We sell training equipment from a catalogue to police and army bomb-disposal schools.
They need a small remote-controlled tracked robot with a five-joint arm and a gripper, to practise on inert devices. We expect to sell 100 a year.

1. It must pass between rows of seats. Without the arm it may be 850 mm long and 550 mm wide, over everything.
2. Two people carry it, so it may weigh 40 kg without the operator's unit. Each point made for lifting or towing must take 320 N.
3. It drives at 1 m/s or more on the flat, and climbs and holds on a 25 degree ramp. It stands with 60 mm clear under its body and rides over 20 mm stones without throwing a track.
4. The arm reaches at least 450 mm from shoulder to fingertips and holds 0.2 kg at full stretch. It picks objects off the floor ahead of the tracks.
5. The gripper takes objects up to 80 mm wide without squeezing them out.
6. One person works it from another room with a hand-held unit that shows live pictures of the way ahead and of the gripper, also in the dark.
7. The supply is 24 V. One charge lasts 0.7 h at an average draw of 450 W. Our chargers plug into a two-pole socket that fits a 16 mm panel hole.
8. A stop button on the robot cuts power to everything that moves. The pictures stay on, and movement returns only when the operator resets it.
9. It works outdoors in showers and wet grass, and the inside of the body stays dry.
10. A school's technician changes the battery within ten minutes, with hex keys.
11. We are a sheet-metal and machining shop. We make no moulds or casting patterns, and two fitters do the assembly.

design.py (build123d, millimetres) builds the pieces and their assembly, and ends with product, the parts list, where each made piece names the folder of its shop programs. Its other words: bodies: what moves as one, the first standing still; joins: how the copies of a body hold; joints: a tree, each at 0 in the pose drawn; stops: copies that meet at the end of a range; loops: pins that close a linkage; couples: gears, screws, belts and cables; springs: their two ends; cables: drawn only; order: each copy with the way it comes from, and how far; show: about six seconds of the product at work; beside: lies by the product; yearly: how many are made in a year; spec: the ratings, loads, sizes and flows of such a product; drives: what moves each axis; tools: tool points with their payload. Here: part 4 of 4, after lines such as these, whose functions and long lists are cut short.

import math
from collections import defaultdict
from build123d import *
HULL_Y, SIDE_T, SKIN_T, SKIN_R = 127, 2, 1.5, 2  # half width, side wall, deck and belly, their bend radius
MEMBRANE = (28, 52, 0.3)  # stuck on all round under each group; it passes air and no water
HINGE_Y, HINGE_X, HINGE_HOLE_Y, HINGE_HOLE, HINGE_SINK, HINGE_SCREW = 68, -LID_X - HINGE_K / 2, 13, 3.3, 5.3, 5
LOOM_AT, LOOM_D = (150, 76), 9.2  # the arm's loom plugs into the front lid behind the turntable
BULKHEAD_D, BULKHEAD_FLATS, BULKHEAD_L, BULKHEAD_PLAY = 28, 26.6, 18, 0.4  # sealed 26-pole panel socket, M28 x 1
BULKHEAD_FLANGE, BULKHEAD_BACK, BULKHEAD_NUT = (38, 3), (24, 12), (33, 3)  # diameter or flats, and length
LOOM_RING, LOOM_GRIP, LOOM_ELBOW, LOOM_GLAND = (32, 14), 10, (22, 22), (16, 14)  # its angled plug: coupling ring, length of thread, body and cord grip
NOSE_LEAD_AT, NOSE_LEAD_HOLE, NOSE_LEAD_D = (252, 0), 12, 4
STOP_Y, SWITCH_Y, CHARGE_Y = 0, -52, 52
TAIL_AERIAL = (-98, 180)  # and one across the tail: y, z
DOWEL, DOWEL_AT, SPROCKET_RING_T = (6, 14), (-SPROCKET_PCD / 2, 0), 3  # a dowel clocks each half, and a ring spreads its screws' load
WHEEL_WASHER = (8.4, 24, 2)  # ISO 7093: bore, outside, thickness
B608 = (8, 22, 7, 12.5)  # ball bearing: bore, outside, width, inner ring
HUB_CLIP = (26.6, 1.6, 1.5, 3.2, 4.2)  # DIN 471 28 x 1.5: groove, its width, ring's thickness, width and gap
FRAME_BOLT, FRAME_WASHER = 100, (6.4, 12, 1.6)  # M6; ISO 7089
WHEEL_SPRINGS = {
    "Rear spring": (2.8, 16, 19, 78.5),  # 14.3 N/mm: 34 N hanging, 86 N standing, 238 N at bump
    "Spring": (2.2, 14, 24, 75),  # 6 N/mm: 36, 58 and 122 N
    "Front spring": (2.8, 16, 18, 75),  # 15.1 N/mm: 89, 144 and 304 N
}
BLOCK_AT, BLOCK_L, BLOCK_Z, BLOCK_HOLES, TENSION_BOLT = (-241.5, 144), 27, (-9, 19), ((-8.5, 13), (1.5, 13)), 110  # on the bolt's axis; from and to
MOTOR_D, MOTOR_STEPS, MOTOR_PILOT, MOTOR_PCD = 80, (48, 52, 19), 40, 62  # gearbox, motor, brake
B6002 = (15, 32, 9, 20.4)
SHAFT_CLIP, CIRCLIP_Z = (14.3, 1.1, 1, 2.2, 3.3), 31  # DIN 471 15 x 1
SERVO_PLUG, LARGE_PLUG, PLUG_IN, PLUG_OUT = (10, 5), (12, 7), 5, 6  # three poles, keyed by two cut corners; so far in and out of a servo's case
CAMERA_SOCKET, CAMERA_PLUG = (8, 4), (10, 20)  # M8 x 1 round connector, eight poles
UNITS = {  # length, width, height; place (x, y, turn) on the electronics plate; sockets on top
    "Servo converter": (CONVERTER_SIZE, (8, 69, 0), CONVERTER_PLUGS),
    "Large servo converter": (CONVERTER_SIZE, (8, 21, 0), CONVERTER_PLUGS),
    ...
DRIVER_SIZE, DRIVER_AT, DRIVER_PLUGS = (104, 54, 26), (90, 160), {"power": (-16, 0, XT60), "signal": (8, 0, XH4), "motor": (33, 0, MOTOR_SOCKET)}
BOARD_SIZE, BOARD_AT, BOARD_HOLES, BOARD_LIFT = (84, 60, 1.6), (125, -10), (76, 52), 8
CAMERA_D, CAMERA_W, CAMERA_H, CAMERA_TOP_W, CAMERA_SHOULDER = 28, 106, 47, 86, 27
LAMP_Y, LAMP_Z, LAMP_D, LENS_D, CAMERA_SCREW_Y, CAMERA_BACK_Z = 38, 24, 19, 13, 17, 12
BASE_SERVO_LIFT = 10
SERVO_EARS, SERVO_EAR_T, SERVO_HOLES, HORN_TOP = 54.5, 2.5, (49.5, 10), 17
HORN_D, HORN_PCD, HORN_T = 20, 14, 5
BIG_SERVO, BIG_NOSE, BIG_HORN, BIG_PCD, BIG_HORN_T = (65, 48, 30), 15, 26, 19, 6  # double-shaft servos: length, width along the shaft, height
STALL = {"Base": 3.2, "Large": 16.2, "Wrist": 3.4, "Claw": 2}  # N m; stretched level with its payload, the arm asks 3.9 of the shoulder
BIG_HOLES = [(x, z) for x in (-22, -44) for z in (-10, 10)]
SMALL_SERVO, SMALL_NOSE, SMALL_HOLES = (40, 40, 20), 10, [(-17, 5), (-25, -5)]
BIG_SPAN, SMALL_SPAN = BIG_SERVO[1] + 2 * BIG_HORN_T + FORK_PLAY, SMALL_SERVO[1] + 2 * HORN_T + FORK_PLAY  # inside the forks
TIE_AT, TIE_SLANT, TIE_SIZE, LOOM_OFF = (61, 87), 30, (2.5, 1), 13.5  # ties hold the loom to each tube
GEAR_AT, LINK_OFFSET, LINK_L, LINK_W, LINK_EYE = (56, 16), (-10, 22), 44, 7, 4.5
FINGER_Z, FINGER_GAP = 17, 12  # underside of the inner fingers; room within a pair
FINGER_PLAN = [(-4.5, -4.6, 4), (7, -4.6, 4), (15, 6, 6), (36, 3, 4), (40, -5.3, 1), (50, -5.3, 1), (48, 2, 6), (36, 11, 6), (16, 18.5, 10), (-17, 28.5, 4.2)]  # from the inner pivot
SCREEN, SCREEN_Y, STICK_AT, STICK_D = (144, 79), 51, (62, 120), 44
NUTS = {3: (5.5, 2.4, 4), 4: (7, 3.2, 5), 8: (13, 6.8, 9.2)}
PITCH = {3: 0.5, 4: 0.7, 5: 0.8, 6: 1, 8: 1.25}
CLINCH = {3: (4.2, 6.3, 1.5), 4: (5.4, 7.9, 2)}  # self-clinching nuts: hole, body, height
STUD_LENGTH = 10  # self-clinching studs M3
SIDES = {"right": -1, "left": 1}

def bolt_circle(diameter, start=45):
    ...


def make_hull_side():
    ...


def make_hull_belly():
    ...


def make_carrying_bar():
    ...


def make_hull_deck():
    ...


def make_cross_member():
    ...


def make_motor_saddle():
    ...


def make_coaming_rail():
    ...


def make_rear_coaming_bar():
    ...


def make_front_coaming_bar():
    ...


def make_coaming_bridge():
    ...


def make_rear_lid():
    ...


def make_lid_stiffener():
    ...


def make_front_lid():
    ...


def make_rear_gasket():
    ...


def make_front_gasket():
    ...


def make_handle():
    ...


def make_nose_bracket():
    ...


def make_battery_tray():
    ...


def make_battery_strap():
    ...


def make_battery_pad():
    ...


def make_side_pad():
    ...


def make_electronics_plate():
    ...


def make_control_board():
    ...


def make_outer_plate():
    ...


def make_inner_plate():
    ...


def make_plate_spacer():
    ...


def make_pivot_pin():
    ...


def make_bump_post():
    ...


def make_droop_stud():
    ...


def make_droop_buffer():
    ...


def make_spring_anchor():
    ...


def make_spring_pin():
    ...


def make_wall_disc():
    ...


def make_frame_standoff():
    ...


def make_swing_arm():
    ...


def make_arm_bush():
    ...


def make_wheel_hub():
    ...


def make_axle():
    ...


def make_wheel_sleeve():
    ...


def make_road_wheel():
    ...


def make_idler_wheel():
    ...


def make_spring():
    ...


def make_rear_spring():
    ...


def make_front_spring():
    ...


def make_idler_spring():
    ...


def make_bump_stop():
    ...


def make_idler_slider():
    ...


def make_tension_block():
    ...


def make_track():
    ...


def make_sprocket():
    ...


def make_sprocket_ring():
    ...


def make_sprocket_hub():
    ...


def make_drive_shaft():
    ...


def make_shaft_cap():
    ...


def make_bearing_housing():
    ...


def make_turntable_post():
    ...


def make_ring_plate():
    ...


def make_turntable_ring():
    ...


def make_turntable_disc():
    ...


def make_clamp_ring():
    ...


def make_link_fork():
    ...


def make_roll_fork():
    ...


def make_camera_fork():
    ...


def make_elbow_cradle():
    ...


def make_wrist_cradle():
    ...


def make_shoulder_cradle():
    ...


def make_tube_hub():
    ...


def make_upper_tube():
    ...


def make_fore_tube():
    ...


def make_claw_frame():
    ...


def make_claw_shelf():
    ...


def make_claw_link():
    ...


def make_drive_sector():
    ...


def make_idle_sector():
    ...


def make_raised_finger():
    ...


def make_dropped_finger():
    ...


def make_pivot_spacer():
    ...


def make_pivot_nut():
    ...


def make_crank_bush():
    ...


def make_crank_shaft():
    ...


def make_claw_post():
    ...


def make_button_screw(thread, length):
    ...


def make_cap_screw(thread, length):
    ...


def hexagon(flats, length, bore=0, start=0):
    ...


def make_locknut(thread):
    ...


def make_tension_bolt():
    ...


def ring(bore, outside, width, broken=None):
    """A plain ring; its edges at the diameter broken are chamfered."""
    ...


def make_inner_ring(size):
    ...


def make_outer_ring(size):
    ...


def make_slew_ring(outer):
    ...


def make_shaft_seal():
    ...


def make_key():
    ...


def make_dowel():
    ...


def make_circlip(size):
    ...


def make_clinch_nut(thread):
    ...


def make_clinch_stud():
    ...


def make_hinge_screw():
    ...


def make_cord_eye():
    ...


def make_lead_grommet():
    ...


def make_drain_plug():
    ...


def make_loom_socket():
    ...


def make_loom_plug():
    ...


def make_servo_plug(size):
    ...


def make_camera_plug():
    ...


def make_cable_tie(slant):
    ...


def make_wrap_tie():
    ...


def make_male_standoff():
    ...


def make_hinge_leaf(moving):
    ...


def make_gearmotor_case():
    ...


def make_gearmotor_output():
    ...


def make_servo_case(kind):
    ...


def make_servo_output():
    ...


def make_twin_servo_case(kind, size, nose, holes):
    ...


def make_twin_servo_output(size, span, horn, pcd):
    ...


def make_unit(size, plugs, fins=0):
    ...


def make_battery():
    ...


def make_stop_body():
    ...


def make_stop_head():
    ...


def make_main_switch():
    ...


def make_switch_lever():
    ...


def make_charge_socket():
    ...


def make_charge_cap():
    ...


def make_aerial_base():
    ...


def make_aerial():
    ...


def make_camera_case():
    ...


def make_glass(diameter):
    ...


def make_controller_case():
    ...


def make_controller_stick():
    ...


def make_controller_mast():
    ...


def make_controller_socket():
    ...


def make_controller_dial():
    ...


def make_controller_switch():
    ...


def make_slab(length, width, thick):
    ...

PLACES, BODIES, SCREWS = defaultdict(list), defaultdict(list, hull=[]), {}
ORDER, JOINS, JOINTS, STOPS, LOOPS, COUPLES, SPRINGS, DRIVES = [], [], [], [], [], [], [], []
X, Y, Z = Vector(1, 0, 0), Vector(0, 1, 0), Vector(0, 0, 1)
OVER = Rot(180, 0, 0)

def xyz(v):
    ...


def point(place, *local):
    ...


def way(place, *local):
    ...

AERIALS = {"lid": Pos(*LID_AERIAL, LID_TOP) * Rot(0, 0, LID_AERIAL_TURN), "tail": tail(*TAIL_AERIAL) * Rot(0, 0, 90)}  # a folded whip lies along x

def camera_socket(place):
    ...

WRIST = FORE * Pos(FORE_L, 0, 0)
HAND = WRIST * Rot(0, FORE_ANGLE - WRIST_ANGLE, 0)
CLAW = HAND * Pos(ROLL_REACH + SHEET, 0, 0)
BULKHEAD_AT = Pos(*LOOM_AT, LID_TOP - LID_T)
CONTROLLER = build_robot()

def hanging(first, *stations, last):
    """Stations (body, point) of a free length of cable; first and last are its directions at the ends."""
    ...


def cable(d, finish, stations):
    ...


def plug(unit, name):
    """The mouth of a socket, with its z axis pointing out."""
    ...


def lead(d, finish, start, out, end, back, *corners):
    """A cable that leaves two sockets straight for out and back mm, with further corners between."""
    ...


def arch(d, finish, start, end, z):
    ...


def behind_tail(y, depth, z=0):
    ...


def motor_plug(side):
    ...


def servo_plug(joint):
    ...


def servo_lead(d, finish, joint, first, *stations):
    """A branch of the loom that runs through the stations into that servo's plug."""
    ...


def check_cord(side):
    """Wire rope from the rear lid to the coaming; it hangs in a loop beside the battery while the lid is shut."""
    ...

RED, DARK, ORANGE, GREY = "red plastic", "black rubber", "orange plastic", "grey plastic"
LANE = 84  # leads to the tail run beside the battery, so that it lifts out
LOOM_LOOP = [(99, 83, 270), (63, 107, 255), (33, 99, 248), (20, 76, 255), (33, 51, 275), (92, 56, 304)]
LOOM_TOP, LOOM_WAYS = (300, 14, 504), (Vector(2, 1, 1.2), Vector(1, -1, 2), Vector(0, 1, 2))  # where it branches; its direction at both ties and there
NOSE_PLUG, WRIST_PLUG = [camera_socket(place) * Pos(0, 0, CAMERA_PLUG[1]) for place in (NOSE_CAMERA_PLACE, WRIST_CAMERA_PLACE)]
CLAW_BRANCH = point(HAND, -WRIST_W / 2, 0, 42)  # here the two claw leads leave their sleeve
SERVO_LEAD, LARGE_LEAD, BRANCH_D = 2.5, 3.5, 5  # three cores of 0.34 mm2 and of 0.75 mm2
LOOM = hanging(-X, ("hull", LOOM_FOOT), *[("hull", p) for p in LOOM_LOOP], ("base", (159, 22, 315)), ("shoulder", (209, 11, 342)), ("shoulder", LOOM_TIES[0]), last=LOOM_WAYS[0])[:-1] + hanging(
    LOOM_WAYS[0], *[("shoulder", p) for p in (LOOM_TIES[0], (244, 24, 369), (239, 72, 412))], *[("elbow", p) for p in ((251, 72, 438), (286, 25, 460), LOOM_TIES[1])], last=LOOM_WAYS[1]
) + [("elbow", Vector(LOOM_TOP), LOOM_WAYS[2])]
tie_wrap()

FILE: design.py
# Rails. 24 V: the pack with its 60 A protection board feeds the fuse holder (10 mm2); all peaks together are 55 A. The holder has three ways:
#   60 A: contactor, then distribution block (10 mm2 out and back). All eight drives hang on this block, each lead behind a fuse of its own:
#     25 A to each track driver (10 A rated, 20 A peak, 2.5 mm2); 15 A to the large servo converter (2.5 mm2);
#     7.5 A to the servo converter (1 mm2); 1 A to the board's battery gauge (0.25 mm2).
#   5 A: main switch, camera converter (0.75 mm2).
#   7.5 A: the charge socket (1 mm2), which has female contacts and a cap.
# 12 V, 20 A: large servo converter, arm terminal, shoulder and elbow (8 A at stall each, 10 A fuse, 0.75 mm2, two pins a pole in the loom's plugs).
# 7.4 V, 20 A: servo converter, arm terminal, base, wrist, roll and claw (11.5 A at stall together, a 4 A fuse and 0.34 mm2 each).
# 12 V, 3 A: camera converter, control board, then receiver, contactor's coil, and by the video hub both cameras and their lamps.
# Track motors: phases, Hall sensors and brake in one cable from each driver; the brakes close when the driver loses its supply.
# Servos: pulses from the control board by the arm terminal; each has its own potentiometer and amplifier.
# Claw: its supply loops from the arm terminal through a shunt and a 1.1 A resettable fuse on the board. The board stops closing the claw
#   at 0.6 A and holds that current, which is the servo's rated 0.5 N m; the fuse opens on a stall of 2.5 A.
# Stop button: its NC contacts lie in series with the contactor's coil, which cuts all eight drives. The tracks brake, and the arm sinks against
#   its gearing and can be pushed away by hand. Radio and cameras stay on, and the drives come back only on the operator's reset.
#   The main switch cuts the coil too, and with it everything.
# Battery gauge: the board measures the pack behind the contactor, which also shows a welded contact, and reports it by the receiver.
# Control board: each two-core lead has a plug of its own kind: supply JST VH, coil JST XH, gauge JST PH, stop three-pole JST PH, claw Micro-Fit.
# Front lid: the three leads that hang from it have service loops, so that it lifts 250 and is unplugged in sight.
CABLES = [
    arch(7, RED, plug("Battery", "plus"), plug("Fuse holder", "plus"), 204),
    arch(7, DARK, plug("Battery", "minus"), plug("Fuse holder", "minus"), 204),
    arch(7, RED, plug("Fuse holder", "drives"), plug("Contactor", "in"), 168),
    arch(7, RED, plug("Contactor", "out"), plug("Distribution block", "plus"), 168),
    arch(7, DARK, plug("Fuse holder", "ground"), plug("Distribution block", "minus"), 178),
    lead(3, RED, plug("Fuse holder", "switch"), 56, behind_tail(SWITCH_Y, SKIN_T + 22, -8), 40, (-30, -LANE, 180), (-225, -LANE, 180)),
    lead(3, RED, plug("Camera converter", "in") * Pos(-2.5, 0), 88, behind_tail(SWITCH_Y, SKIN_T + 22, 8), 40, (-20, -LANE, 206), (-225, -LANE, 200)),
    arch(3, DARK, plug("Fuse holder", "return"), plug("Camera converter", "in") * Pos(2.5, 0), 186),
    lead(4, DARK, plug("Fuse holder", "charge"), 68, behind_tail(CHARGE_Y, SKIN_T + 7.5), 40, (-10, LANE, 181), (-230, LANE, 181)),
    *[lead(5, RED, plug("Distribution block", name), 36, plug(name, "power"), 8) for name in SIDES],
    arch(4, RED, plug("Distribution block", "servo"), plug("Servo converter", "in"), 148),
    arch(4, RED, plug("Distribution block", "large"), plug("Large servo converter", "in"), 156),
    arch(6, RED, plug("Servo converter", "out"), plug("Arm terminal", "servo"), 170),
    arch(6, RED, plug("Large servo converter", "out"), plug("Arm terminal", "large"), 150),
    arch(2, RED, plug("Distribution block", "gauge"), plug("Control board", "gauge"), 136),
    arch(3, RED, plug("Camera converter", "out"), plug("Control board", "supply"), 130),
    arch(3, GREY, plug("Control board", "radio") * Pos(-2, 0), plug("Receiver", "bus"), 130),
    arch(3, RED, plug("Control board", "radio") * Pos(2, 0), plug("Video hub", "supply"), 128),
    arch(3, GREY, plug("Control board", "coil"), plug("Contactor", "coil"), 164),
    arch(4, GREY, plug("Control board", "arm"), plug("Arm terminal", "pulse"), 132),
    arch(3, RED, plug("Control board", "claw"), plug("Arm terminal", "claw"), 140),
    lead(3, GREY, plug("Control board", "stop"), 89, behind_tail(STOP_Y, 28), 40, (-20, LANE, 190), (-225, LANE, 172)),
    *[lead(3, GREY, plug("Control board", name), 52, plug(name, "signal"), 28) for name in SIDES],
    *[lead(7, DARK, plug(name, "motor"), 40, motor_plug(side), 45) for name, side in SIDES.items()],
    arch(4, GREY, plug("Receiver", "video"), plug("Video hub", "radio"), 134),
    arch(4, GREY, plug("Video hub", "wrist"), plug("Arm terminal", "video"), 147),
    lead(2, DARK, plug("Receiver", "tail"), 28, AERIALS["tail"] * Pos(0, 0, -10) * OVER, 40, (20, LANE, 142), (-235, LANE, 130), (-245, TAIL_AERIAL[0], 130)),
    lead(2, DARK, plug("Receiver", "lid"), 92, AERIALS["lid"] * Pos(0, 0, -10) * OVER, 14, (80, 88, 212), (-36, 88, 212), (-36, 0, 212)),
    lead(NOSE_LEAD_D, DARK, plug("Video hub", "nose"), 80, NOSE_PLUG, NOSE_PLUG.position.X - NOSE_LEAD_AT[0], (*NOSE_LEAD_AT, 190)),
    lead(SERVO_LEAD, ORANGE, plug("Arm terminal", "base"), 92, servo_plug("base"), 18, (205, -75, 206), (205, 45, 206), (120, 45, 206), (120, 0, 206)),
    lead(LOOM_D, DARK, plug("Arm terminal", "loom"), 84, BULKHEAD_AT * Pos(0, 0, -BULKHEAD_FLANGE[1] - BULKHEAD_BACK[1]) * OVER, 36, (20, -60, 200), (20, 66, 200)),
    cable(LOOM_D, DARK, LOOM),
    cable(BRANCH_D, DARK, hanging(LOOM_WAYS[2], *[("elbow", p) for p in (LOOM_TOP, (288, 52, 531), (289, 54, 547))], *[("wrist", p) for p in ((294, 46, 557), (311, 13, 556), WRIST_PLUG.position)], last=way(HAND, 1, 0, 0))),
    cable(BRANCH_D, DARK, hanging(LOOM_WAYS[2], *[("elbow", p) for p in (LOOM_TOP, (298, 36, 525), (309, 42, 536))], *[("wrist", p) for p in ((327, 37, 540), (344, 5, 537), CLAW_BRANCH)], last=way(HAND, 1, 0, 0))),
    servo_lead(LARGE_LEAD, RED, "shoulder", X, ("hull", LOOM_LOOP[-1]), *[("base", p) for p in ((172, -23, 286), (222, -39, 281), (256, -37, 279), (283, -24, 284), (285, -7, 293))]),
    servo_lead(LARGE_LEAD, RED, "elbow", -X - Z, *[("elbow", p) for p in (LOOM_TOP, (255, 20, 490), (216, 8, 494))]),
    servo_lead(SERVO_LEAD, RED, "wrist", X - Y * 0.4, ("elbow", LOOM_TOP), ("elbow", point(WRIST, -50, 5, 14))),
    *[servo_lead(SERVO_LEAD, finish, joint, way(HAND, 1, 0, 0), ("wrist", CLAW_BRANCH + Y * s * SERVO_LEAD / 2), ("wrist", point(HAND, 12, s * 12, 40)), ("wrist", point(HAND, 28, s * 34, 28)), *[("roll", point(CLAW, *p)) for p in ends])
      for finish, joint, s, ends in ((ORANGE, "roll", -1, [(15, -39, 8)]), (RED, "claw", 1, [(15, 48, 22), (35, 58, 6), (53, 48, 0)]))],
    *[check_cord(side) for side in SIDES.values()],
]


# ---------------------------------------------------------------- parts list
def made(material, finish, *names):
    return {name: {"folder": name.lower().replace(" ", "_"), "material": material, "finish": finish} for name in names}


def bought(title, material, finish, grams, threads=(), **words):
    return {"bought": title, "material": material, "finish": finish, "grams": grams, **({"threads": list(threads)} if threads else {}), **words}


def thread(d, start, end, male=False, pitch=None):
    return {"male": male, "d": d, "pitch": pitch or PITCH[d], "from": xyz(start), "to": xyz(end)}


def axial(d, points, start, end, **words):
    return [thread(d, (*p, start), (*p, end), **words) for p in points]


def lateral(points, start, end):
    """M3 threads into both sides of a double-shaft servo."""
    return [thread(3, (x, s * start, z), (x, s * end, z)) for x, z in points for s in (-1, 1)]


def twin_servo(name, title, size, span, holes, pcd, grams):
    half = size[1] / 2
    return {f"{name} case": bought(title, "aluminium", ANODISED, grams - 14, lateral(holes, half, half - 6)),
            f"{name} horns": bought(title, "aluminium", ANODISED, 14, lateral(bolt_circle(pcd), span / 2, half + 0.2))}


def standard_servo(name, title, grams):
    return {f"{name} case": bought(title, "pa6", "black plastic", grams - 4),
            f"{name} horn": bought(title, "aluminium", ANODISED, 4, axial(3, bolt_circle(HORN_PCD), HORN_TOP, HORN_TOP - 3))}


BLACK, ANODISED, ZINC, ORIGIN = "black paint", "black anodised", "zinc steel", [(0, 0)]
GEARMOTOR = "brushless planetary gear motor 24 V 200 W, 12.5:1, 14 mm hollow output, Hall sensors, spring brake"
SLEW_BEARING = "thin section bearing 50 x 66 x 8, four-point, 5 kN"
CAMERA = "network camera head 12 V 6 W with two LED lamps"
STOP_BUTTON = "latching emergency stop button for a 16 mm hole, 30 mm head, 2 NC, 5 A"
MAIN_SWITCH = "toggle switch M12, on-off, SPST, 50 A 24 V DC"
LID_HINGE = "butt hinge 40 x 25 x 1, steel, 2 screws a leaf, 4 kg a pair"
WHIP = "whip aerial 2.4 GHz, 130 long, with friction knuckle and M6 panel stud"
RADIO = "hand-held ground station with 5.5 inch screen, two sticks, two aerials and its own battery"
UNIT_TITLES = {
    "Servo converter": ("step-down converter module 24 V to 7.4 V, 20 A", 130),
    "Large servo converter": ("step-down converter module 24 V to 12 V, 20 A", 130),
    "Contactor": ("DC contactor 80 A, coil 12 V 2 W", 130),
    "Fuse holder": ("blade fuse holder for 100 A with negative bus, three ways with fuses of 60 A, 5 A and 7.5 A", 70),
    "Camera converter": ("step-down converter module 24 V to 12 V, 3 A", 45),
    "Distribution block": ("two-pole distribution block 80 A with keyed sockets, five ways fused at 25 A, 25 A, 15 A, 7.5 A and 1 A", 85),
    "Receiver": ("radio and video air unit 12 V 4 W, serial bus and Ethernet", 100),
    "Video hub": ("Ethernet hub module 12 V 1 W, three ports with camera supply", 30),
    "Arm terminal": ("servo distribution block with two rails of 20 A, keyed sockets, and a fuse for each servo", 45),
}
PIECES = {
    **made("steel DC01", BLACK, "Hull belly", "Hull deck", "Cross member", "Coaming bridge"),
    **made("structural steel S355", BLACK, "Hull side", "Rear lid", "Lid stiffener", "Front lid", "Swing arm", "Motor saddle"),
    **made("mild steel S235", BLACK, "Coaming rail", "Rear coaming bar", "Front coaming bar", "Wall disc", "Carrying bar"),
    **made("mild steel S235", "blackened steel", "Shaft cap"),
    **made("case-hardening steel 16MnCr5", "blackened steel", "Drive sector", "Idle sector"),
    **made("foam", "black rubber", "Rear gasket", "Front gasket", "Battery pad", "Side pad"),
    **made("rubber EPDM", "black rubber", "Bump stop", "Droop buffer"),
    **made("stainless steel 304", "stainless steel", "Handle"),
    **made("aluminium 6061-T6", ANODISED, "Outer plate", "Inner plate", "Frame standoff", "Wheel hub", "Plate spacer", "Bump post", "Tension block", "Bearing housing", "Sprocket hub", "Turntable post", "Turntable ring", "Turntable disc", "Tube hub", "Upper tube", "Fore tube", "Claw post", "Crank shaft"),
    **made("aluminium 5052-H32", ANODISED, "Nose bracket", "Ring plate", "Clamp ring", "Sprocket ring", "Shoulder cradle", "Elbow cradle", "Wrist cradle", "Link fork", "Roll fork", "Camera fork", "Claw frame", "Claw shelf", "Claw link", "Raised finger", "Dropped finger"),
    **made("aluminium 5052-H32", "aluminium", "Electronics plate", "Battery tray", "Battery strap"),
    **made("free-cutting steel 11SMnPb30", ZINC, "Droop stud", "Spring anchor", "Spring pin", "Axle", "Wheel sleeve"),
    **made("free-cutting steel 11SMnPb30", "blackened steel", "Pivot pin", "Pivot spacer", "Pivot nut", "Crank bush"),
    **made("steel C45", "blackened steel", "Drive shaft"),
    **made("phosphor bronze", "bronze", "Arm bush"),
    **made("PA6", "black plastic", "Road wheel", "Idler wheel", "Sprocket"),
    **made("acetal (POM)", "black plastic", "Idler slider"),
    **made("spring steel", "blackened steel", *WHEEL_SPRINGS, "Idler spring"),
    **made("FR4", "green plastic", "Control board"),
    **{name: {"bought": f"{'ISO4762' if head == 'cap' else 'ISO7380'} M{d}x{length}", "finish": ZINC if bright else "blackened steel"} for name, (head, d, length, bright) in SCREWS.items()},
    **{f"Locknut M{d}": {"bought": f"ISO10511 M{d}", "finish": "blackened steel"} for d in (3, 4)},
    "Frame washer": {"bought": "ISO7089 M6", "finish": ZINC},
    "Dowel": {"bought": f"ISO2338 {DOWEL[0]}x{DOWEL[1]}", "finish": "steel"},
    "Locknut M8": {"bought": "ISO10511 M8", "finish": ZINC},
    "Tension nut": {"bought": "ISO4032 M8", "finish": ZINC},
    "Tension bolt": {"bought": f"ISO4017 M8x{TENSION_BOLT}", "finish": ZINC},
    **{f"Wheel bearing {ring} ring": {"bought": "BEARING 608"} for ring in ("inner", "outer")},
    **{f"Drive bearing {ring} ring": {"bought": "BEARING 6002"} for ring in ("inner", "outer")},
    **{f"Turntable bearing {ring} ring": bought(SLEW_BEARING, "steel", "steel", 40) for ring in ("inner", "outer")},
    "Wheel washer": bought("large or penny washer ISO7093 M8, 24 x 2, zinc steel", "steel", ZINC, 6.2),
    **{tie: bought("black nylon cable tie, 2.5 wide, cut short", "pa6", "black plastic", 0.25, flexible=True) for tie in ("Upper cable tie", "Fore cable tie", "Wrap tie")},
    "Shaft seal": bought("rotary shaft seal 20 x 35 x 7, type A, nbr", "rubber", "black rubber", 10),
    "Key": bought("parallel key DIN6885 A 5 x 5 x 25, steel C45", "steel", "steel", 4.7),
    "Shaft circlip": bought("circlip for a 15 mm shaft, 1 thick, to DIN 471", "spring steel", "blackened steel", 0.7),
    "Hub circlip": bought("circlip for a 28 mm shaft, 1.5 thick, to DIN 471", "spring steel", "blackened steel", 2.7),
    **{f"Clinch nut M{d}": {"bought": f"CLINCH M{d}", "finish": ZINC} for d in CLINCH},
    "Clinch stud": {"bought": f"STUD M3x{STUD_LENGTH}", "finish": BLACK},
    "Short hinge screw": bought(f"countersunk screw M3 x {HINGE_SCREW}, 5.5 mm head", "steel", "blackened steel", 0.3, axial(3, ORIGIN, -1.2, 0.1 - HINGE_SCREW, male=True)),
    "Cord eye": bought("swaged eye for M3 on 1.5 mm wire rope", "stainless steel", "stainless steel", 0.7),
    "Vent membrane": bought("self-adhesive vent patch 28 x 52, breathing waterproof membrane on a polyester backing, IP67", "pet", "black plastic", 0.3),
    "Drain plug": bought("rubber blanking plug for a 12 mm hole, 1.5 mm panel", "rubber", "black rubber", 1, flexible=True),
    "Finger standoff": bought("black hexagon standoff M3, 12 long, tapped through", "brass", "black oxide", 2.1, axial(3, ORIGIN, 0, FINGER_GAP)),
    "Board standoff": bought("brass board standoff M3, 8 long with a 6 mm stud", "brass", "brass", 1.8, axial(3, ORIGIN, BOARD_LIFT, 2) + axial(3, ORIGIN, 0, -6, male=True)),
    "Servo spacer": bought("aluminium round spacer M3 x 10, plain, outside 6", "aluminium", "aluminium", 0.55),
    "Loom socket": bought("keyed panel socket M28x1, 26 poles of 5 A, IP68, with its seal", "pa6", "black plastic", 22, axial(BULKHEAD_D, ORIGIN, 0, BULKHEAD_L, male=True, pitch=1)),
    "Loom plug": bought("keyed angled plug M28x1, 26 poles of 5 A, IP68, with cord grip", "pa6", "black plastic", 30, axial(BULKHEAD_D, ORIGIN, -LOOM_GRIP, 0, pitch=1)),
    "Panel nut M28": bought("thin panel nut M28x1, hexagon 33, 3 thick, nylon", "pa6", "black plastic", 1.2, axial(BULKHEAD_D, ORIGIN, 0, BULKHEAD_NUT[1], pitch=1)),
    "Servo plug": bought("keyed plug with friction lock, 3 poles of 5 A", "pa6", "black plastic", 0.6),
    "Large servo plug": bought("keyed plug with friction lock, 3 poles of 10 A", "pa6", "black plastic", 1.2),
    "Camera plug": bought("keyed round plug M8x1, 8 poles, IP67", "pa6", "black plastic", 3, axial(CAMERA_SOCKET[0], ORIGIN, 0, CAMERA_SOCKET[1], pitch=1)),
    "Lead grommet": bought("rubber grommet, blind, for a 12 mm hole, 12 x 8, 1.5 mm panel", "rubber", "black rubber", 1, flexible=True),
    "Panel nut M16": bought("thin panel nut M16x1, hexagon 19, 2.5 thick, brass", "brass", "nickel", 2.6, axial(16, ORIGIN, 0, 2.5, pitch=1)),
    "Panel nut M12": bought("thin panel nut M12x1, hexagon 14, 2 thick, brass", "brass", "nickel", 1, axial(12, ORIGIN, 0, 2, pitch=1)),
    "Panel nut M6": bought("thin panel nut M6x0.75, hexagon 8, 2 thick, brass", "brass", "nickel", 0.5, axial(6, ORIGIN, 0, 2, pitch=0.75)),
    "Hinge fixed leaf": bought(LID_HINGE, "steel", BLACK, 6.3),
    "Hinge moving leaf": bought(LID_HINGE, "steel", BLACK, 4.5),
    "Track": bought("rubber track with aramid cord, 90 wide, 65 pitches of 25, two rows of drive lugs and two of guide horns", "rubber", "#38352f rubber", 1540),
    "Gearmotor case": bought(GEARMOTOR, "aluminium", BLACK, 1900, axial(6, bolt_circle(MOTOR_PCD), 0, -14)),
    "Gearmotor output": bought(GEARMOTOR, "steel", "steel", 100),
    **standard_servo("Base servo", f"metal-geared servo 40 x 20 with disc horn, 7.4 V, 270 deg, {STALL['Base']} N m and 3 A at stall", 65),
    **standard_servo("Claw servo", f"metal-geared servo 40 x 20 with disc horn, 7.4 V, 180 deg, {STALL['Claw']} N m and 2.5 A at stall", 60),
    **twin_servo("Large servo", f"double-shaft digital robot servo 65 x 30 x 48, 12 V, 180 deg, {STALL['Large']} N m and 8 A at stall", BIG_SERVO, BIG_SPAN, BIG_HOLES, BIG_PCD, 165),
    **twin_servo("Wrist servo", f"double-shaft digital robot servo 40 x 20 x 40, 7.4 V, 180 deg, {STALL['Wrist']} N m and 3.5 A at stall", SMALL_SERVO, SMALL_SPAN, SMALL_HOLES, HORN_PCD, 65),
    "Battery": bought("lithium battery pack 24 V 15 Ah with 60 A common-port protection board and thermistor", "pvc", "#2456a6 plastic", 2500),
    "Motor driver": bought("brushless motor driver 24 V 20 A with Hall inputs and brake output", "aluminium", "aluminium", 190),
    **{name: bought(title, "abs", "dark grey plastic", grams) for name, (title, grams) in UNIT_TITLES.items()},
    "Stop button body": bought(STOP_BUTTON, "pa6", "black plastic", 10, axial(16, ORIGIN, -9.5, 0, male=True, pitch=1)),
    "Stop button head": bought(STOP_BUTTON, "pa6", "red plastic", 6),
    "Main switch body": bought(MAIN_SWITCH, "brass", "nickel", 25, axial(12, ORIGIN, -SKIN_T, 12 - SKIN_T, male=True, pitch=1)),
    "Main switch lever": bought(MAIN_SWITCH, "brass", "chrome", 3),
    "Charge socket": bought("charge socket for a 16 mm hole, 2 female contacts, 10 A", "zinc", "nickel", 12, axial(16, ORIGIN, -SKIN_T, 10, male=True, pitch=1)),
    "Charge cap": bought("screw cap M16x1 for a charge socket", "zinc", "nickel", 5, axial(16, ORIGIN, 4, 10, pitch=1)),
    "Aerial base": bought(WHIP, "brass", "black oxide", 4, axial(6, ORIGIN, 0, -10, male=True, pitch=0.75)),
    "Aerial": bought(WHIP, "abs", "black plastic", 9),
    "Camera case": bought(CAMERA, "abs", "black plastic", 80, axial(3, [(0, s * CAMERA_SCREW_Y) for s in (-1, 1)], 0, 6) + [thread(3, *[(x - CAMERA_D / 2, s * CAMERA_SCREW_Y, CAMERA_BACK_Z) for x in (0, 6)]) for s in (-1, 1)]
                          + [thread(CAMERA_SOCKET[0], *[point(camera_socket(Pos()), 0, 0, z) for z in (0, CAMERA_SOCKET[1])], True, 1)]),
    "Lamp glass": bought(CAMERA, "acrylic", "#e8e6dc plastic", 2),
    "Lens glass": bought(CAMERA, "glass", "#20242c plastic", 1),
    "Controller case": bought(RADIO, "abs", "#2b2b2b plastic", 730),
    "Controller screen": bought(RADIO, "glass", "#9db4d6 plastic", 50),
    "Controller stick": bought(RADIO, "rubber", "black rubber", 12),
    "Controller mast": bought(RADIO, "abs", "#2b2b2b plastic", 20),
    **{f"Controller {part}": bought(RADIO, "brass", "chrome", 3) for part in ("switch", "socket", "dial")},
}


def copies(name, piece):
    return [place * piece for place in PLACES[name]]


if __name__ == "__main__":
    assembly = Compound(children=[
        *copies("Hull belly", make_hull_belly()),  # Hull belly
        *copies("Hull deck", make_hull_deck()),  # Hull deck
        *copies("Cross member", make_cross_member()),  # Cross member
        *copies("Coaming bridge", make_coaming_bridge()),  # Coaming bridge
        *copies("Battery tray", make_battery_tray()),  # Battery tray
        *copies("Battery strap", make_battery_strap()),  # Battery strap
        *copies("Hull side", make_hull_side()),  # Hull side
        *copies("Carrying bar", make_carrying_bar()),  # Carrying bar
        *copies("Rear lid", make_rear_lid()),  # Rear lid
        *copies("Lid stiffener", make_lid_stiffener()),  # Lid stiffener
        *copies("Front lid", make_front_lid()),  # Front lid
        *copies("Swing arm", make_swing_arm()),  # Swing arm
        *copies("Motor saddle", make_motor_saddle()),  # Motor saddle
        *copies("Coaming rail", make_coaming_rail()),  # Coaming rail
        *copies("Rear coaming bar", make_rear_coaming_bar()),  # Rear coaming bar
        *copies("Front coaming bar", make_front_coaming_bar()),  # Front coaming bar
        *copies("Shaft cap", make_shaft_cap()),  # Shaft cap
        *copies("Drive sector", make_drive_sector()),  # Drive sector
        *copies("Idle sector", make_idle_sector()),  # Idle sector

        *copies("Rear gasket", make_rear_gasket()),  # Rear gasket
        *copies("Front gasket", make_front_gasket()),  # Front gasket
        *copies("Battery pad", make_battery_pad()),  # Battery pad
        *copies("Side pad", make_side_pad()),  # Side pad
        *copies("Bump stop", make_bump_stop()),  # Bump stop
        *copies("Droop buffer", make_droop_buffer()),  # Droop buffer
        *copies("Handle", make_handle()),  # Handle
        *copies("Outer plate", make_outer_plate()),  # Outer plate
        *copies("Inner plate", make_inner_plate()),  # Inner plate
        *copies("Frame standoff", make_frame_standoff()),  # Frame standoff
        *copies("Wall disc", make_wall_disc()),  # Wall disc
        *copies("Plate spacer", make_plate_spacer()),  # Plate spacer
        *copies("Bump post", make_bump_post()),  # Bump post
        *copies("Idler slider", make_idler_slider()),  # Idler slider
        *copies("Tension block", make_tension_block()),  # Tension block
        *copies("Bearing housing", make_bearing_housing()),  # Bearing housing
        *copies("Sprocket hub", make_sprocket_hub()),  # Sprocket hub
        *copies("Turntable post", make_turntable_post()),  # Turntable post
        *copies("Turntable ring", make_turntable_ring()),  # Turntable ring
        *copies("Turntable disc", make_turntable_disc()),  # Turntable disc
        *copies("Tube hub", make_tube_hub()),  # Tube hub
        *copies("Upper tube", make_upper_tube()),  # Upper tube
        *copies("Fore tube", make_fore_tube()),  # Fore tube
        *copies("Claw post", make_claw_post()),  # Claw post
        *copies("Crank shaft", make_crank_shaft()),  # Crank shaft
        *copies("Nose bracket", make_nose_bracket()),  # Nose bracket
        *copies("Ring plate", make_ring_plate()),  # Ring plate
        *copies("Clamp ring", make_clamp_ring()),  # Clamp ring
        *copies("Sprocket ring", make_sprocket_ring()),  # Sprocket ring
        *copies("Shoulder cradle", make_shoulder_cradle()),  # Shoulder cradle
        *copies("Elbow cradle", make_elbow_cradle()),  # Elbow cradle
        *copies("Wrist cradle", make_wrist_cradle()),  # Wrist cradle
        *copies("Link fork", make_link_fork()),  # Link fork
        *copies("Roll fork", make_roll_fork()),  # Roll fork
        *copies("Camera fork", make_camera_fork()),  # Camera fork
        *copies("Claw frame", make_claw_frame()),  # Claw frame
        *copies("Claw shelf", make_claw_shelf()),  # Claw shelf
        *copies("Claw link", make_claw_link()),  # Claw link
        *copies("Raised finger", make_raised_finger()),  # Raised finger
        *copies("Dropped finger", make_dropped_finger()),  # Dropped finger
        *copies("Electronics plate", make_electronics_plate()),  # Electronics plate
        *copies("Droop stud", make_droop_stud()),  # Droop stud
        *copies("Spring anchor", make_spring_anchor()),  # Spring anchor
        *copies("Spring pin", make_spring_pin()),  # Spring pin
        *copies("Axle", make_axle()),  # Axle
        *copies("Wheel sleeve", make_wheel_sleeve()),  # Wheel sleeve
        *copies("Pivot pin", make_pivot_pin()),  # Pivot pin
        *copies("Wheel hub", make_wheel_hub()),  # Wheel hub
        *copies("Pivot spacer", make_pivot_spacer()),  # Pivot spacer
        *copies("Pivot nut", make_pivot_nut()),  # Pivot nut
        *copies("Crank bush", make_crank_bush()),  # Crank bush
        *copies("Drive shaft", make_drive_shaft()),  # Drive shaft
        *copies("Arm bush", make_arm_bush()),  # Arm bush
        *copies("Road wheel", make_road_wheel()),  # Road wheel
        *copies("Idler wheel", make_idler_wheel()),  # Idler wheel
        *copies("Sprocket", make_sprocket()),  # Sprocket
        *copies("Spring", make_spring()),  # Spring
        *copies("Rear spring", make_rear_spring()),  # Rear spring
        *copies("Front spring", make_front_spring()),  # Front spring
        *copies("Idler spring", make_idler_spring()),  # Idler spring
        *copies("Control board", make_control_board()),  # Control board
        *copies("Zinc cap screw M6x20", make_cap_screw(6, 20)),  # Zinc cap screw M6x20
        *copies("Zinc cap screw M6x16", make_cap_screw(6, 16)),  # Zinc cap screw M6x16
        *copies("Zinc button screw M6x12", make_button_screw(6, 12)),  # Zinc button screw M6x12
        *copies("Zinc button screw M4x10", make_button_screw(4, 10)),  # Zinc button screw M4x10
        *copies("Zinc button screw M5x12", make_button_screw(5, 12)),  # Zinc button screw M5x12
        *copies("Zinc cap screw M6x12", make_cap_screw(6, 12)),  # Zinc cap screw M6x12
        *copies("Zinc button screw M5x20", make_button_screw(5, 20)),  # Zinc button screw M5x20
        *copies("Zinc button screw M4x16", make_button_screw(4, 16)),  # Zinc button screw M4x16
        *copies("Zinc button screw M5x10", make_button_screw(5, 10)),  # Zinc button screw M5x10
        *copies("Zinc cap screw M6x100", make_cap_screw(6, FRAME_BOLT)),  # Zinc cap screw M6x100
        *copies("Black cap screw M4x12", make_cap_screw(4, 12)),  # Black cap screw M4x12
        *copies("Black button screw M3x5", make_button_screw(3, 5)),  # Black button screw M3x5
        *copies("Black button screw M4x8", make_button_screw(4, 8)),  # Black button screw M4x8
        *copies("Black button screw M3x6", make_button_screw(3, 6)),  # Black button screw M3x6
        *copies("Black button screw M3x8", make_button_screw(3, 8)),  # Black button screw M3x8
        *copies("Zinc button screw M4x8", make_button_screw(4, 8)),  # Zinc button screw M4x8
        *copies("Black cap screw M3x20", make_cap_screw(3, 20)),  # Black cap screw M3x20
        *copies("Black cap screw M4x20", make_cap_screw(4, 20)),  # Black cap screw M4x20
        *copies("Black cap screw M3x12", make_cap_screw(3, 12)),  # Black cap screw M3x12
        *copies("Black cap screw M3x10", make_cap_screw(3, 10)),  # Black cap screw M3x10
        *copies("Black button screw M3x10", make_button_screw(3, 10)),  # Black button screw M3x10
        *copies("Black button screw M3x25", make_button_screw(3, 25)),  # Black button screw M3x25
        *copies("Locknut M3", make_locknut(3)),  # Locknut M3
        *copies("Locknut M4", make_locknut(4)),  # Locknut M4
        *copies("Locknut M8", make_locknut(8)),  # Locknut M8
        *copies("Tension nut", hexagon(*NUTS[8][:2], 8)),  # Tension nut
        *copies("Tension bolt", make_tension_bolt()),  # Tension bolt
        *copies("Wheel bearing inner ring", make_inner_ring(B608)),  # Wheel bearing inner ring
        *copies("Wheel bearing outer ring", make_outer_ring(B608)),  # Wheel bearing outer ring
        *copies("Drive bearing inner ring", make_inner_ring(B6002)),  # Drive bearing inner ring
        *copies("Drive bearing outer ring", make_outer_ring(B6002)),  # Drive bearing outer ring
        *copies("Turntable bearing inner ring", make_slew_ring(False)),  # Turntable bearing inner ring
        *copies("Turntable bearing outer ring", make_slew_ring(True)),  # Turntable bearing outer ring
        *copies("Wheel washer", ring(*WHEEL_WASHER)),  # Wheel washer
        *copies("Frame washer", ring(*FRAME_WASHER)),  # Frame washer
        *copies("Dowel", make_dowel()),  # Dowel
        *copies("Upper cable tie", make_cable_tie(TIE_SLANT)),  # Upper cable tie
        *copies("Fore cable tie", make_cable_tie(-TIE_SLANT)),  # Fore cable tie
        *copies("Wrap tie", make_wrap_tie()),  # Wrap tie
        *copies("Shaft seal", make_shaft_seal()),  # Shaft seal
        *copies("Key", make_key()),  # Key
        *copies("Shaft circlip", make_circlip(SHAFT_CLIP)),  # Shaft circlip
        *copies("Hub circlip", make_circlip(HUB_CLIP)),  # Hub circlip
        *copies("Clinch nut M3", make_clinch_nut(3)),  # Clinch nut M3
        *copies("Clinch nut M4", make_clinch_nut(4)),  # Clinch nut M4
        *copies("Clinch stud", make_clinch_stud()),  # Clinch stud
        *copies("Short hinge screw", make_hinge_screw()),  # Short hinge screw
        *copies("Cord eye", make_cord_eye()),  # Cord eye
        *copies("Vent membrane", make_slab(*MEMBRANE)),  # Vent membrane
        *copies("Drain plug", make_drain_plug()),  # Drain plug
        *copies("Finger standoff", hexagon(NUTS[3][0], FINGER_GAP, 3)),  # Finger standoff
        *copies("Board standoff", make_male_standoff()),  # Board standoff
        *copies("Servo spacer", ring(3.2, 6, BASE_SERVO_LIFT)),  # Servo spacer
        *copies("Loom socket", make_loom_socket()),  # Loom socket
        *copies("Loom plug", make_loom_plug()),  # Loom plug
        *copies("Servo plug", make_servo_plug(SERVO_PLUG)),  # Servo plug
        *copies("Large servo plug", make_servo_plug(LARGE_PLUG)),  # Large servo plug
        *copies("Camera plug", make_camera_plug()),  # Camera plug
        *copies("Panel nut M28", hexagon(*BULKHEAD_NUT, BULKHEAD_D)),  # Panel nut M28
        *copies("Lead grommet", make_lead_grommet()),  # Lead grommet
        *copies("Panel nut M16", hexagon(19, 2.5, 16)),  # Panel nut M16
        *copies("Panel nut M12", hexagon(14, 2, 12)),  # Panel nut M12
        *copies("Panel nut M6", hexagon(8, 2, 6)),  # Panel nut M6
        *copies("Hinge fixed leaf", make_hinge_leaf(False)),  # Hinge fixed leaf
        *copies("Hinge moving leaf", make_hinge_leaf(True)),  # Hinge moving leaf
        *copies("Track", make_track()),  # Track
        *copies("Gearmotor case", make_gearmotor_case()),  # Gearmotor case
        *copies("Gearmotor output", make_gearmotor_output()),  # Gearmotor output
        *copies("Base servo case", make_servo_case("Base servo")),  # Base servo case
        *copies("Base servo horn", make_servo_output()),  # Base servo horn
        *copies("Claw servo case", make_servo_case("Claw servo")),  # Claw servo case
        *copies("Claw servo horn", make_servo_output()),  # Claw servo horn
        *copies("Large servo case", make_twin_servo_case("Large servo", BIG_SERVO, BIG_NOSE, BIG_HOLES)),  # Large servo case
        *copies("Large servo horns", make_twin_servo_output(BIG_SERVO, BIG_SPAN, BIG_HORN, BIG_PCD)),  # Large servo horns
        *copies("Wrist servo case", make_twin_servo_case("Wrist servo", SMALL_SERVO, SMALL_NOSE, SMALL_HOLES)),  # Wrist servo case
        *copies("Wrist servo horns", make_twin_servo_output(SMALL_SERVO, SMALL_SPAN, HORN_D, HORN_PCD)),  # Wrist servo horns
        *copies("Battery", make_battery()),  # Battery
        *copies("Motor driver", make_unit(DRIVER_SIZE, DRIVER_PLUGS, 3)),  # Motor driver
        *copies("Servo converter", make_unit(*UNITS["Servo converter"][::2])),  # Servo converter
        *copies("Large servo converter", make_unit(*UNITS["Large servo converter"][::2])),  # Large servo converter
        *copies("Contactor", make_unit(*UNITS["Contactor"][::2])),  # Contactor
        *copies("Fuse holder", make_unit(*UNITS["Fuse holder"][::2])),  # Fuse holder
        *copies("Camera converter", make_unit(*UNITS["Camera converter"][::2])),  # Camera converter
        *copies("Distribution block", make_unit(*UNITS["Distribution block"][::2])),  # Distribution block
        *copies("Receiver", make_unit(*UNITS["Receiver"][::2])),  # Receiver
        *copies("Video hub", make_unit(*UNITS["Video hub"][::2])),  # Video hub
        *copies("Arm terminal", make_unit(*UNITS["Arm terminal"][::2])),  # Arm terminal
        *copies("Stop button body", make_stop_body()),  # Stop button body
        *copies("Stop button head", make_stop_head()),  # Stop button head
        *copies("Main switch body", make_main_switch()),  # Main switch body
        *copies("Main switch lever", make_switch_lever()),  # Main switch lever
        *copies("Charge socket", make_charge_socket()),  # Charge socket
        *copies("Charge cap", make_charge_cap()),  # Charge cap
        *copies("Aerial base", make_aerial_base()),  # Aerial base
        *copies("Aerial", make_aerial()),  # Aerial
        *copies("Camera case", make_camera_case()),  # Camera case
        *copies("Lamp glass", make_glass(LAMP_D)),  # Lamp glass
        *copies("Lens glass", make_glass(LENS_D - 3)),  # Lens glass
        *copies("Controller case", make_controller_case()),  # Controller case
        *copies("Controller screen", make_slab(*SCREEN, 0.8)),  # Controller screen
        *copies("Controller stick", make_controller_stick()),  # Controller stick
        *copies("Controller mast", make_controller_mast()),  # Controller mast
        *copies("Controller switch", make_controller_switch()),  # Controller switch
        *copies("Controller socket", make_controller_socket()),  # Controller socket
        *copies("Controller dial", make_controller_dial()),  # Controller dial
    ])

product = {
    "name": "Tracked EOD robot",
    "yearly": 100,
    "pieces": PIECES,
    "bodies": dict(BODIES),
    "joins": JOINS,
    "joints": JOINTS,
    "stops": STOPS,
    "loops": LOOPS,
    "couples": COUPLES,
    "springs": SPRINGS,
    "drives": DRIVES,
    "tools": [{"on": "Raised finger-1", "at": xyz(point(CLAW, GEAR_AT[0] + LINK_L + FINGER_PLAN[4][0], 0, 0)), "payload_kg": 0.2}],
    "cables": CABLES,
    "order": ORDER,
    "beside": CONTROLLER,
    "show": [
        {"move": {"lid aerial": 90, "tail aerial": 90}, "seconds": 0.4},
        {"move": {"left sprocket": 360, "right sprocket": 360}, "seconds": 1},
        {"move": {"left sprocket": 240, "right sprocket": 480}, "seconds": 0.6},
        {"move": {"base": 25, "shoulder": 70, "elbow": -50, "wrist": 40, "roll": 80, "claw": 70}, "seconds": 1.4},
        {"move": {"shoulder": 98, "elbow": -45, "wrist": 20}, "seconds": 0.8},
        {"move": {"claw": 14}, "seconds": 0.6},
        {"move": {"base": 0, "shoulder": 0, "elbow": 0, "wrist": 0, "roll": 0}, "seconds": 1.6},
    ],
    "spec": {
        "grams": 29550,  # an estimate: 28.7 kg, and 0.85 kg for the controller
        "volts": 24,
        "watts": 450,
        "run_hours": 0.7,
        "loads": [
            {"on": "Handle-1", "newtons": 320, "way": [0, 0, 1]},  # it opens the lid, and bears the robot's weight too
            {"on": "Carrying bar-1", "newtons": 320, "way": [0, 0, 1]},  # two people carry the robot, by this bar and the one at the nose
            {"on": "Carrying bar-2", "newtons": 320, "way": [0, 0, 1]},
            {"on": "Carrying bar-1", "newtons": 320, "way": [-1, 0, 0]},  # towed with its brakes shut
            {"on": "Carrying bar-2", "newtons": 320, "way": [1, 0, 0]},
        ],
    },
}
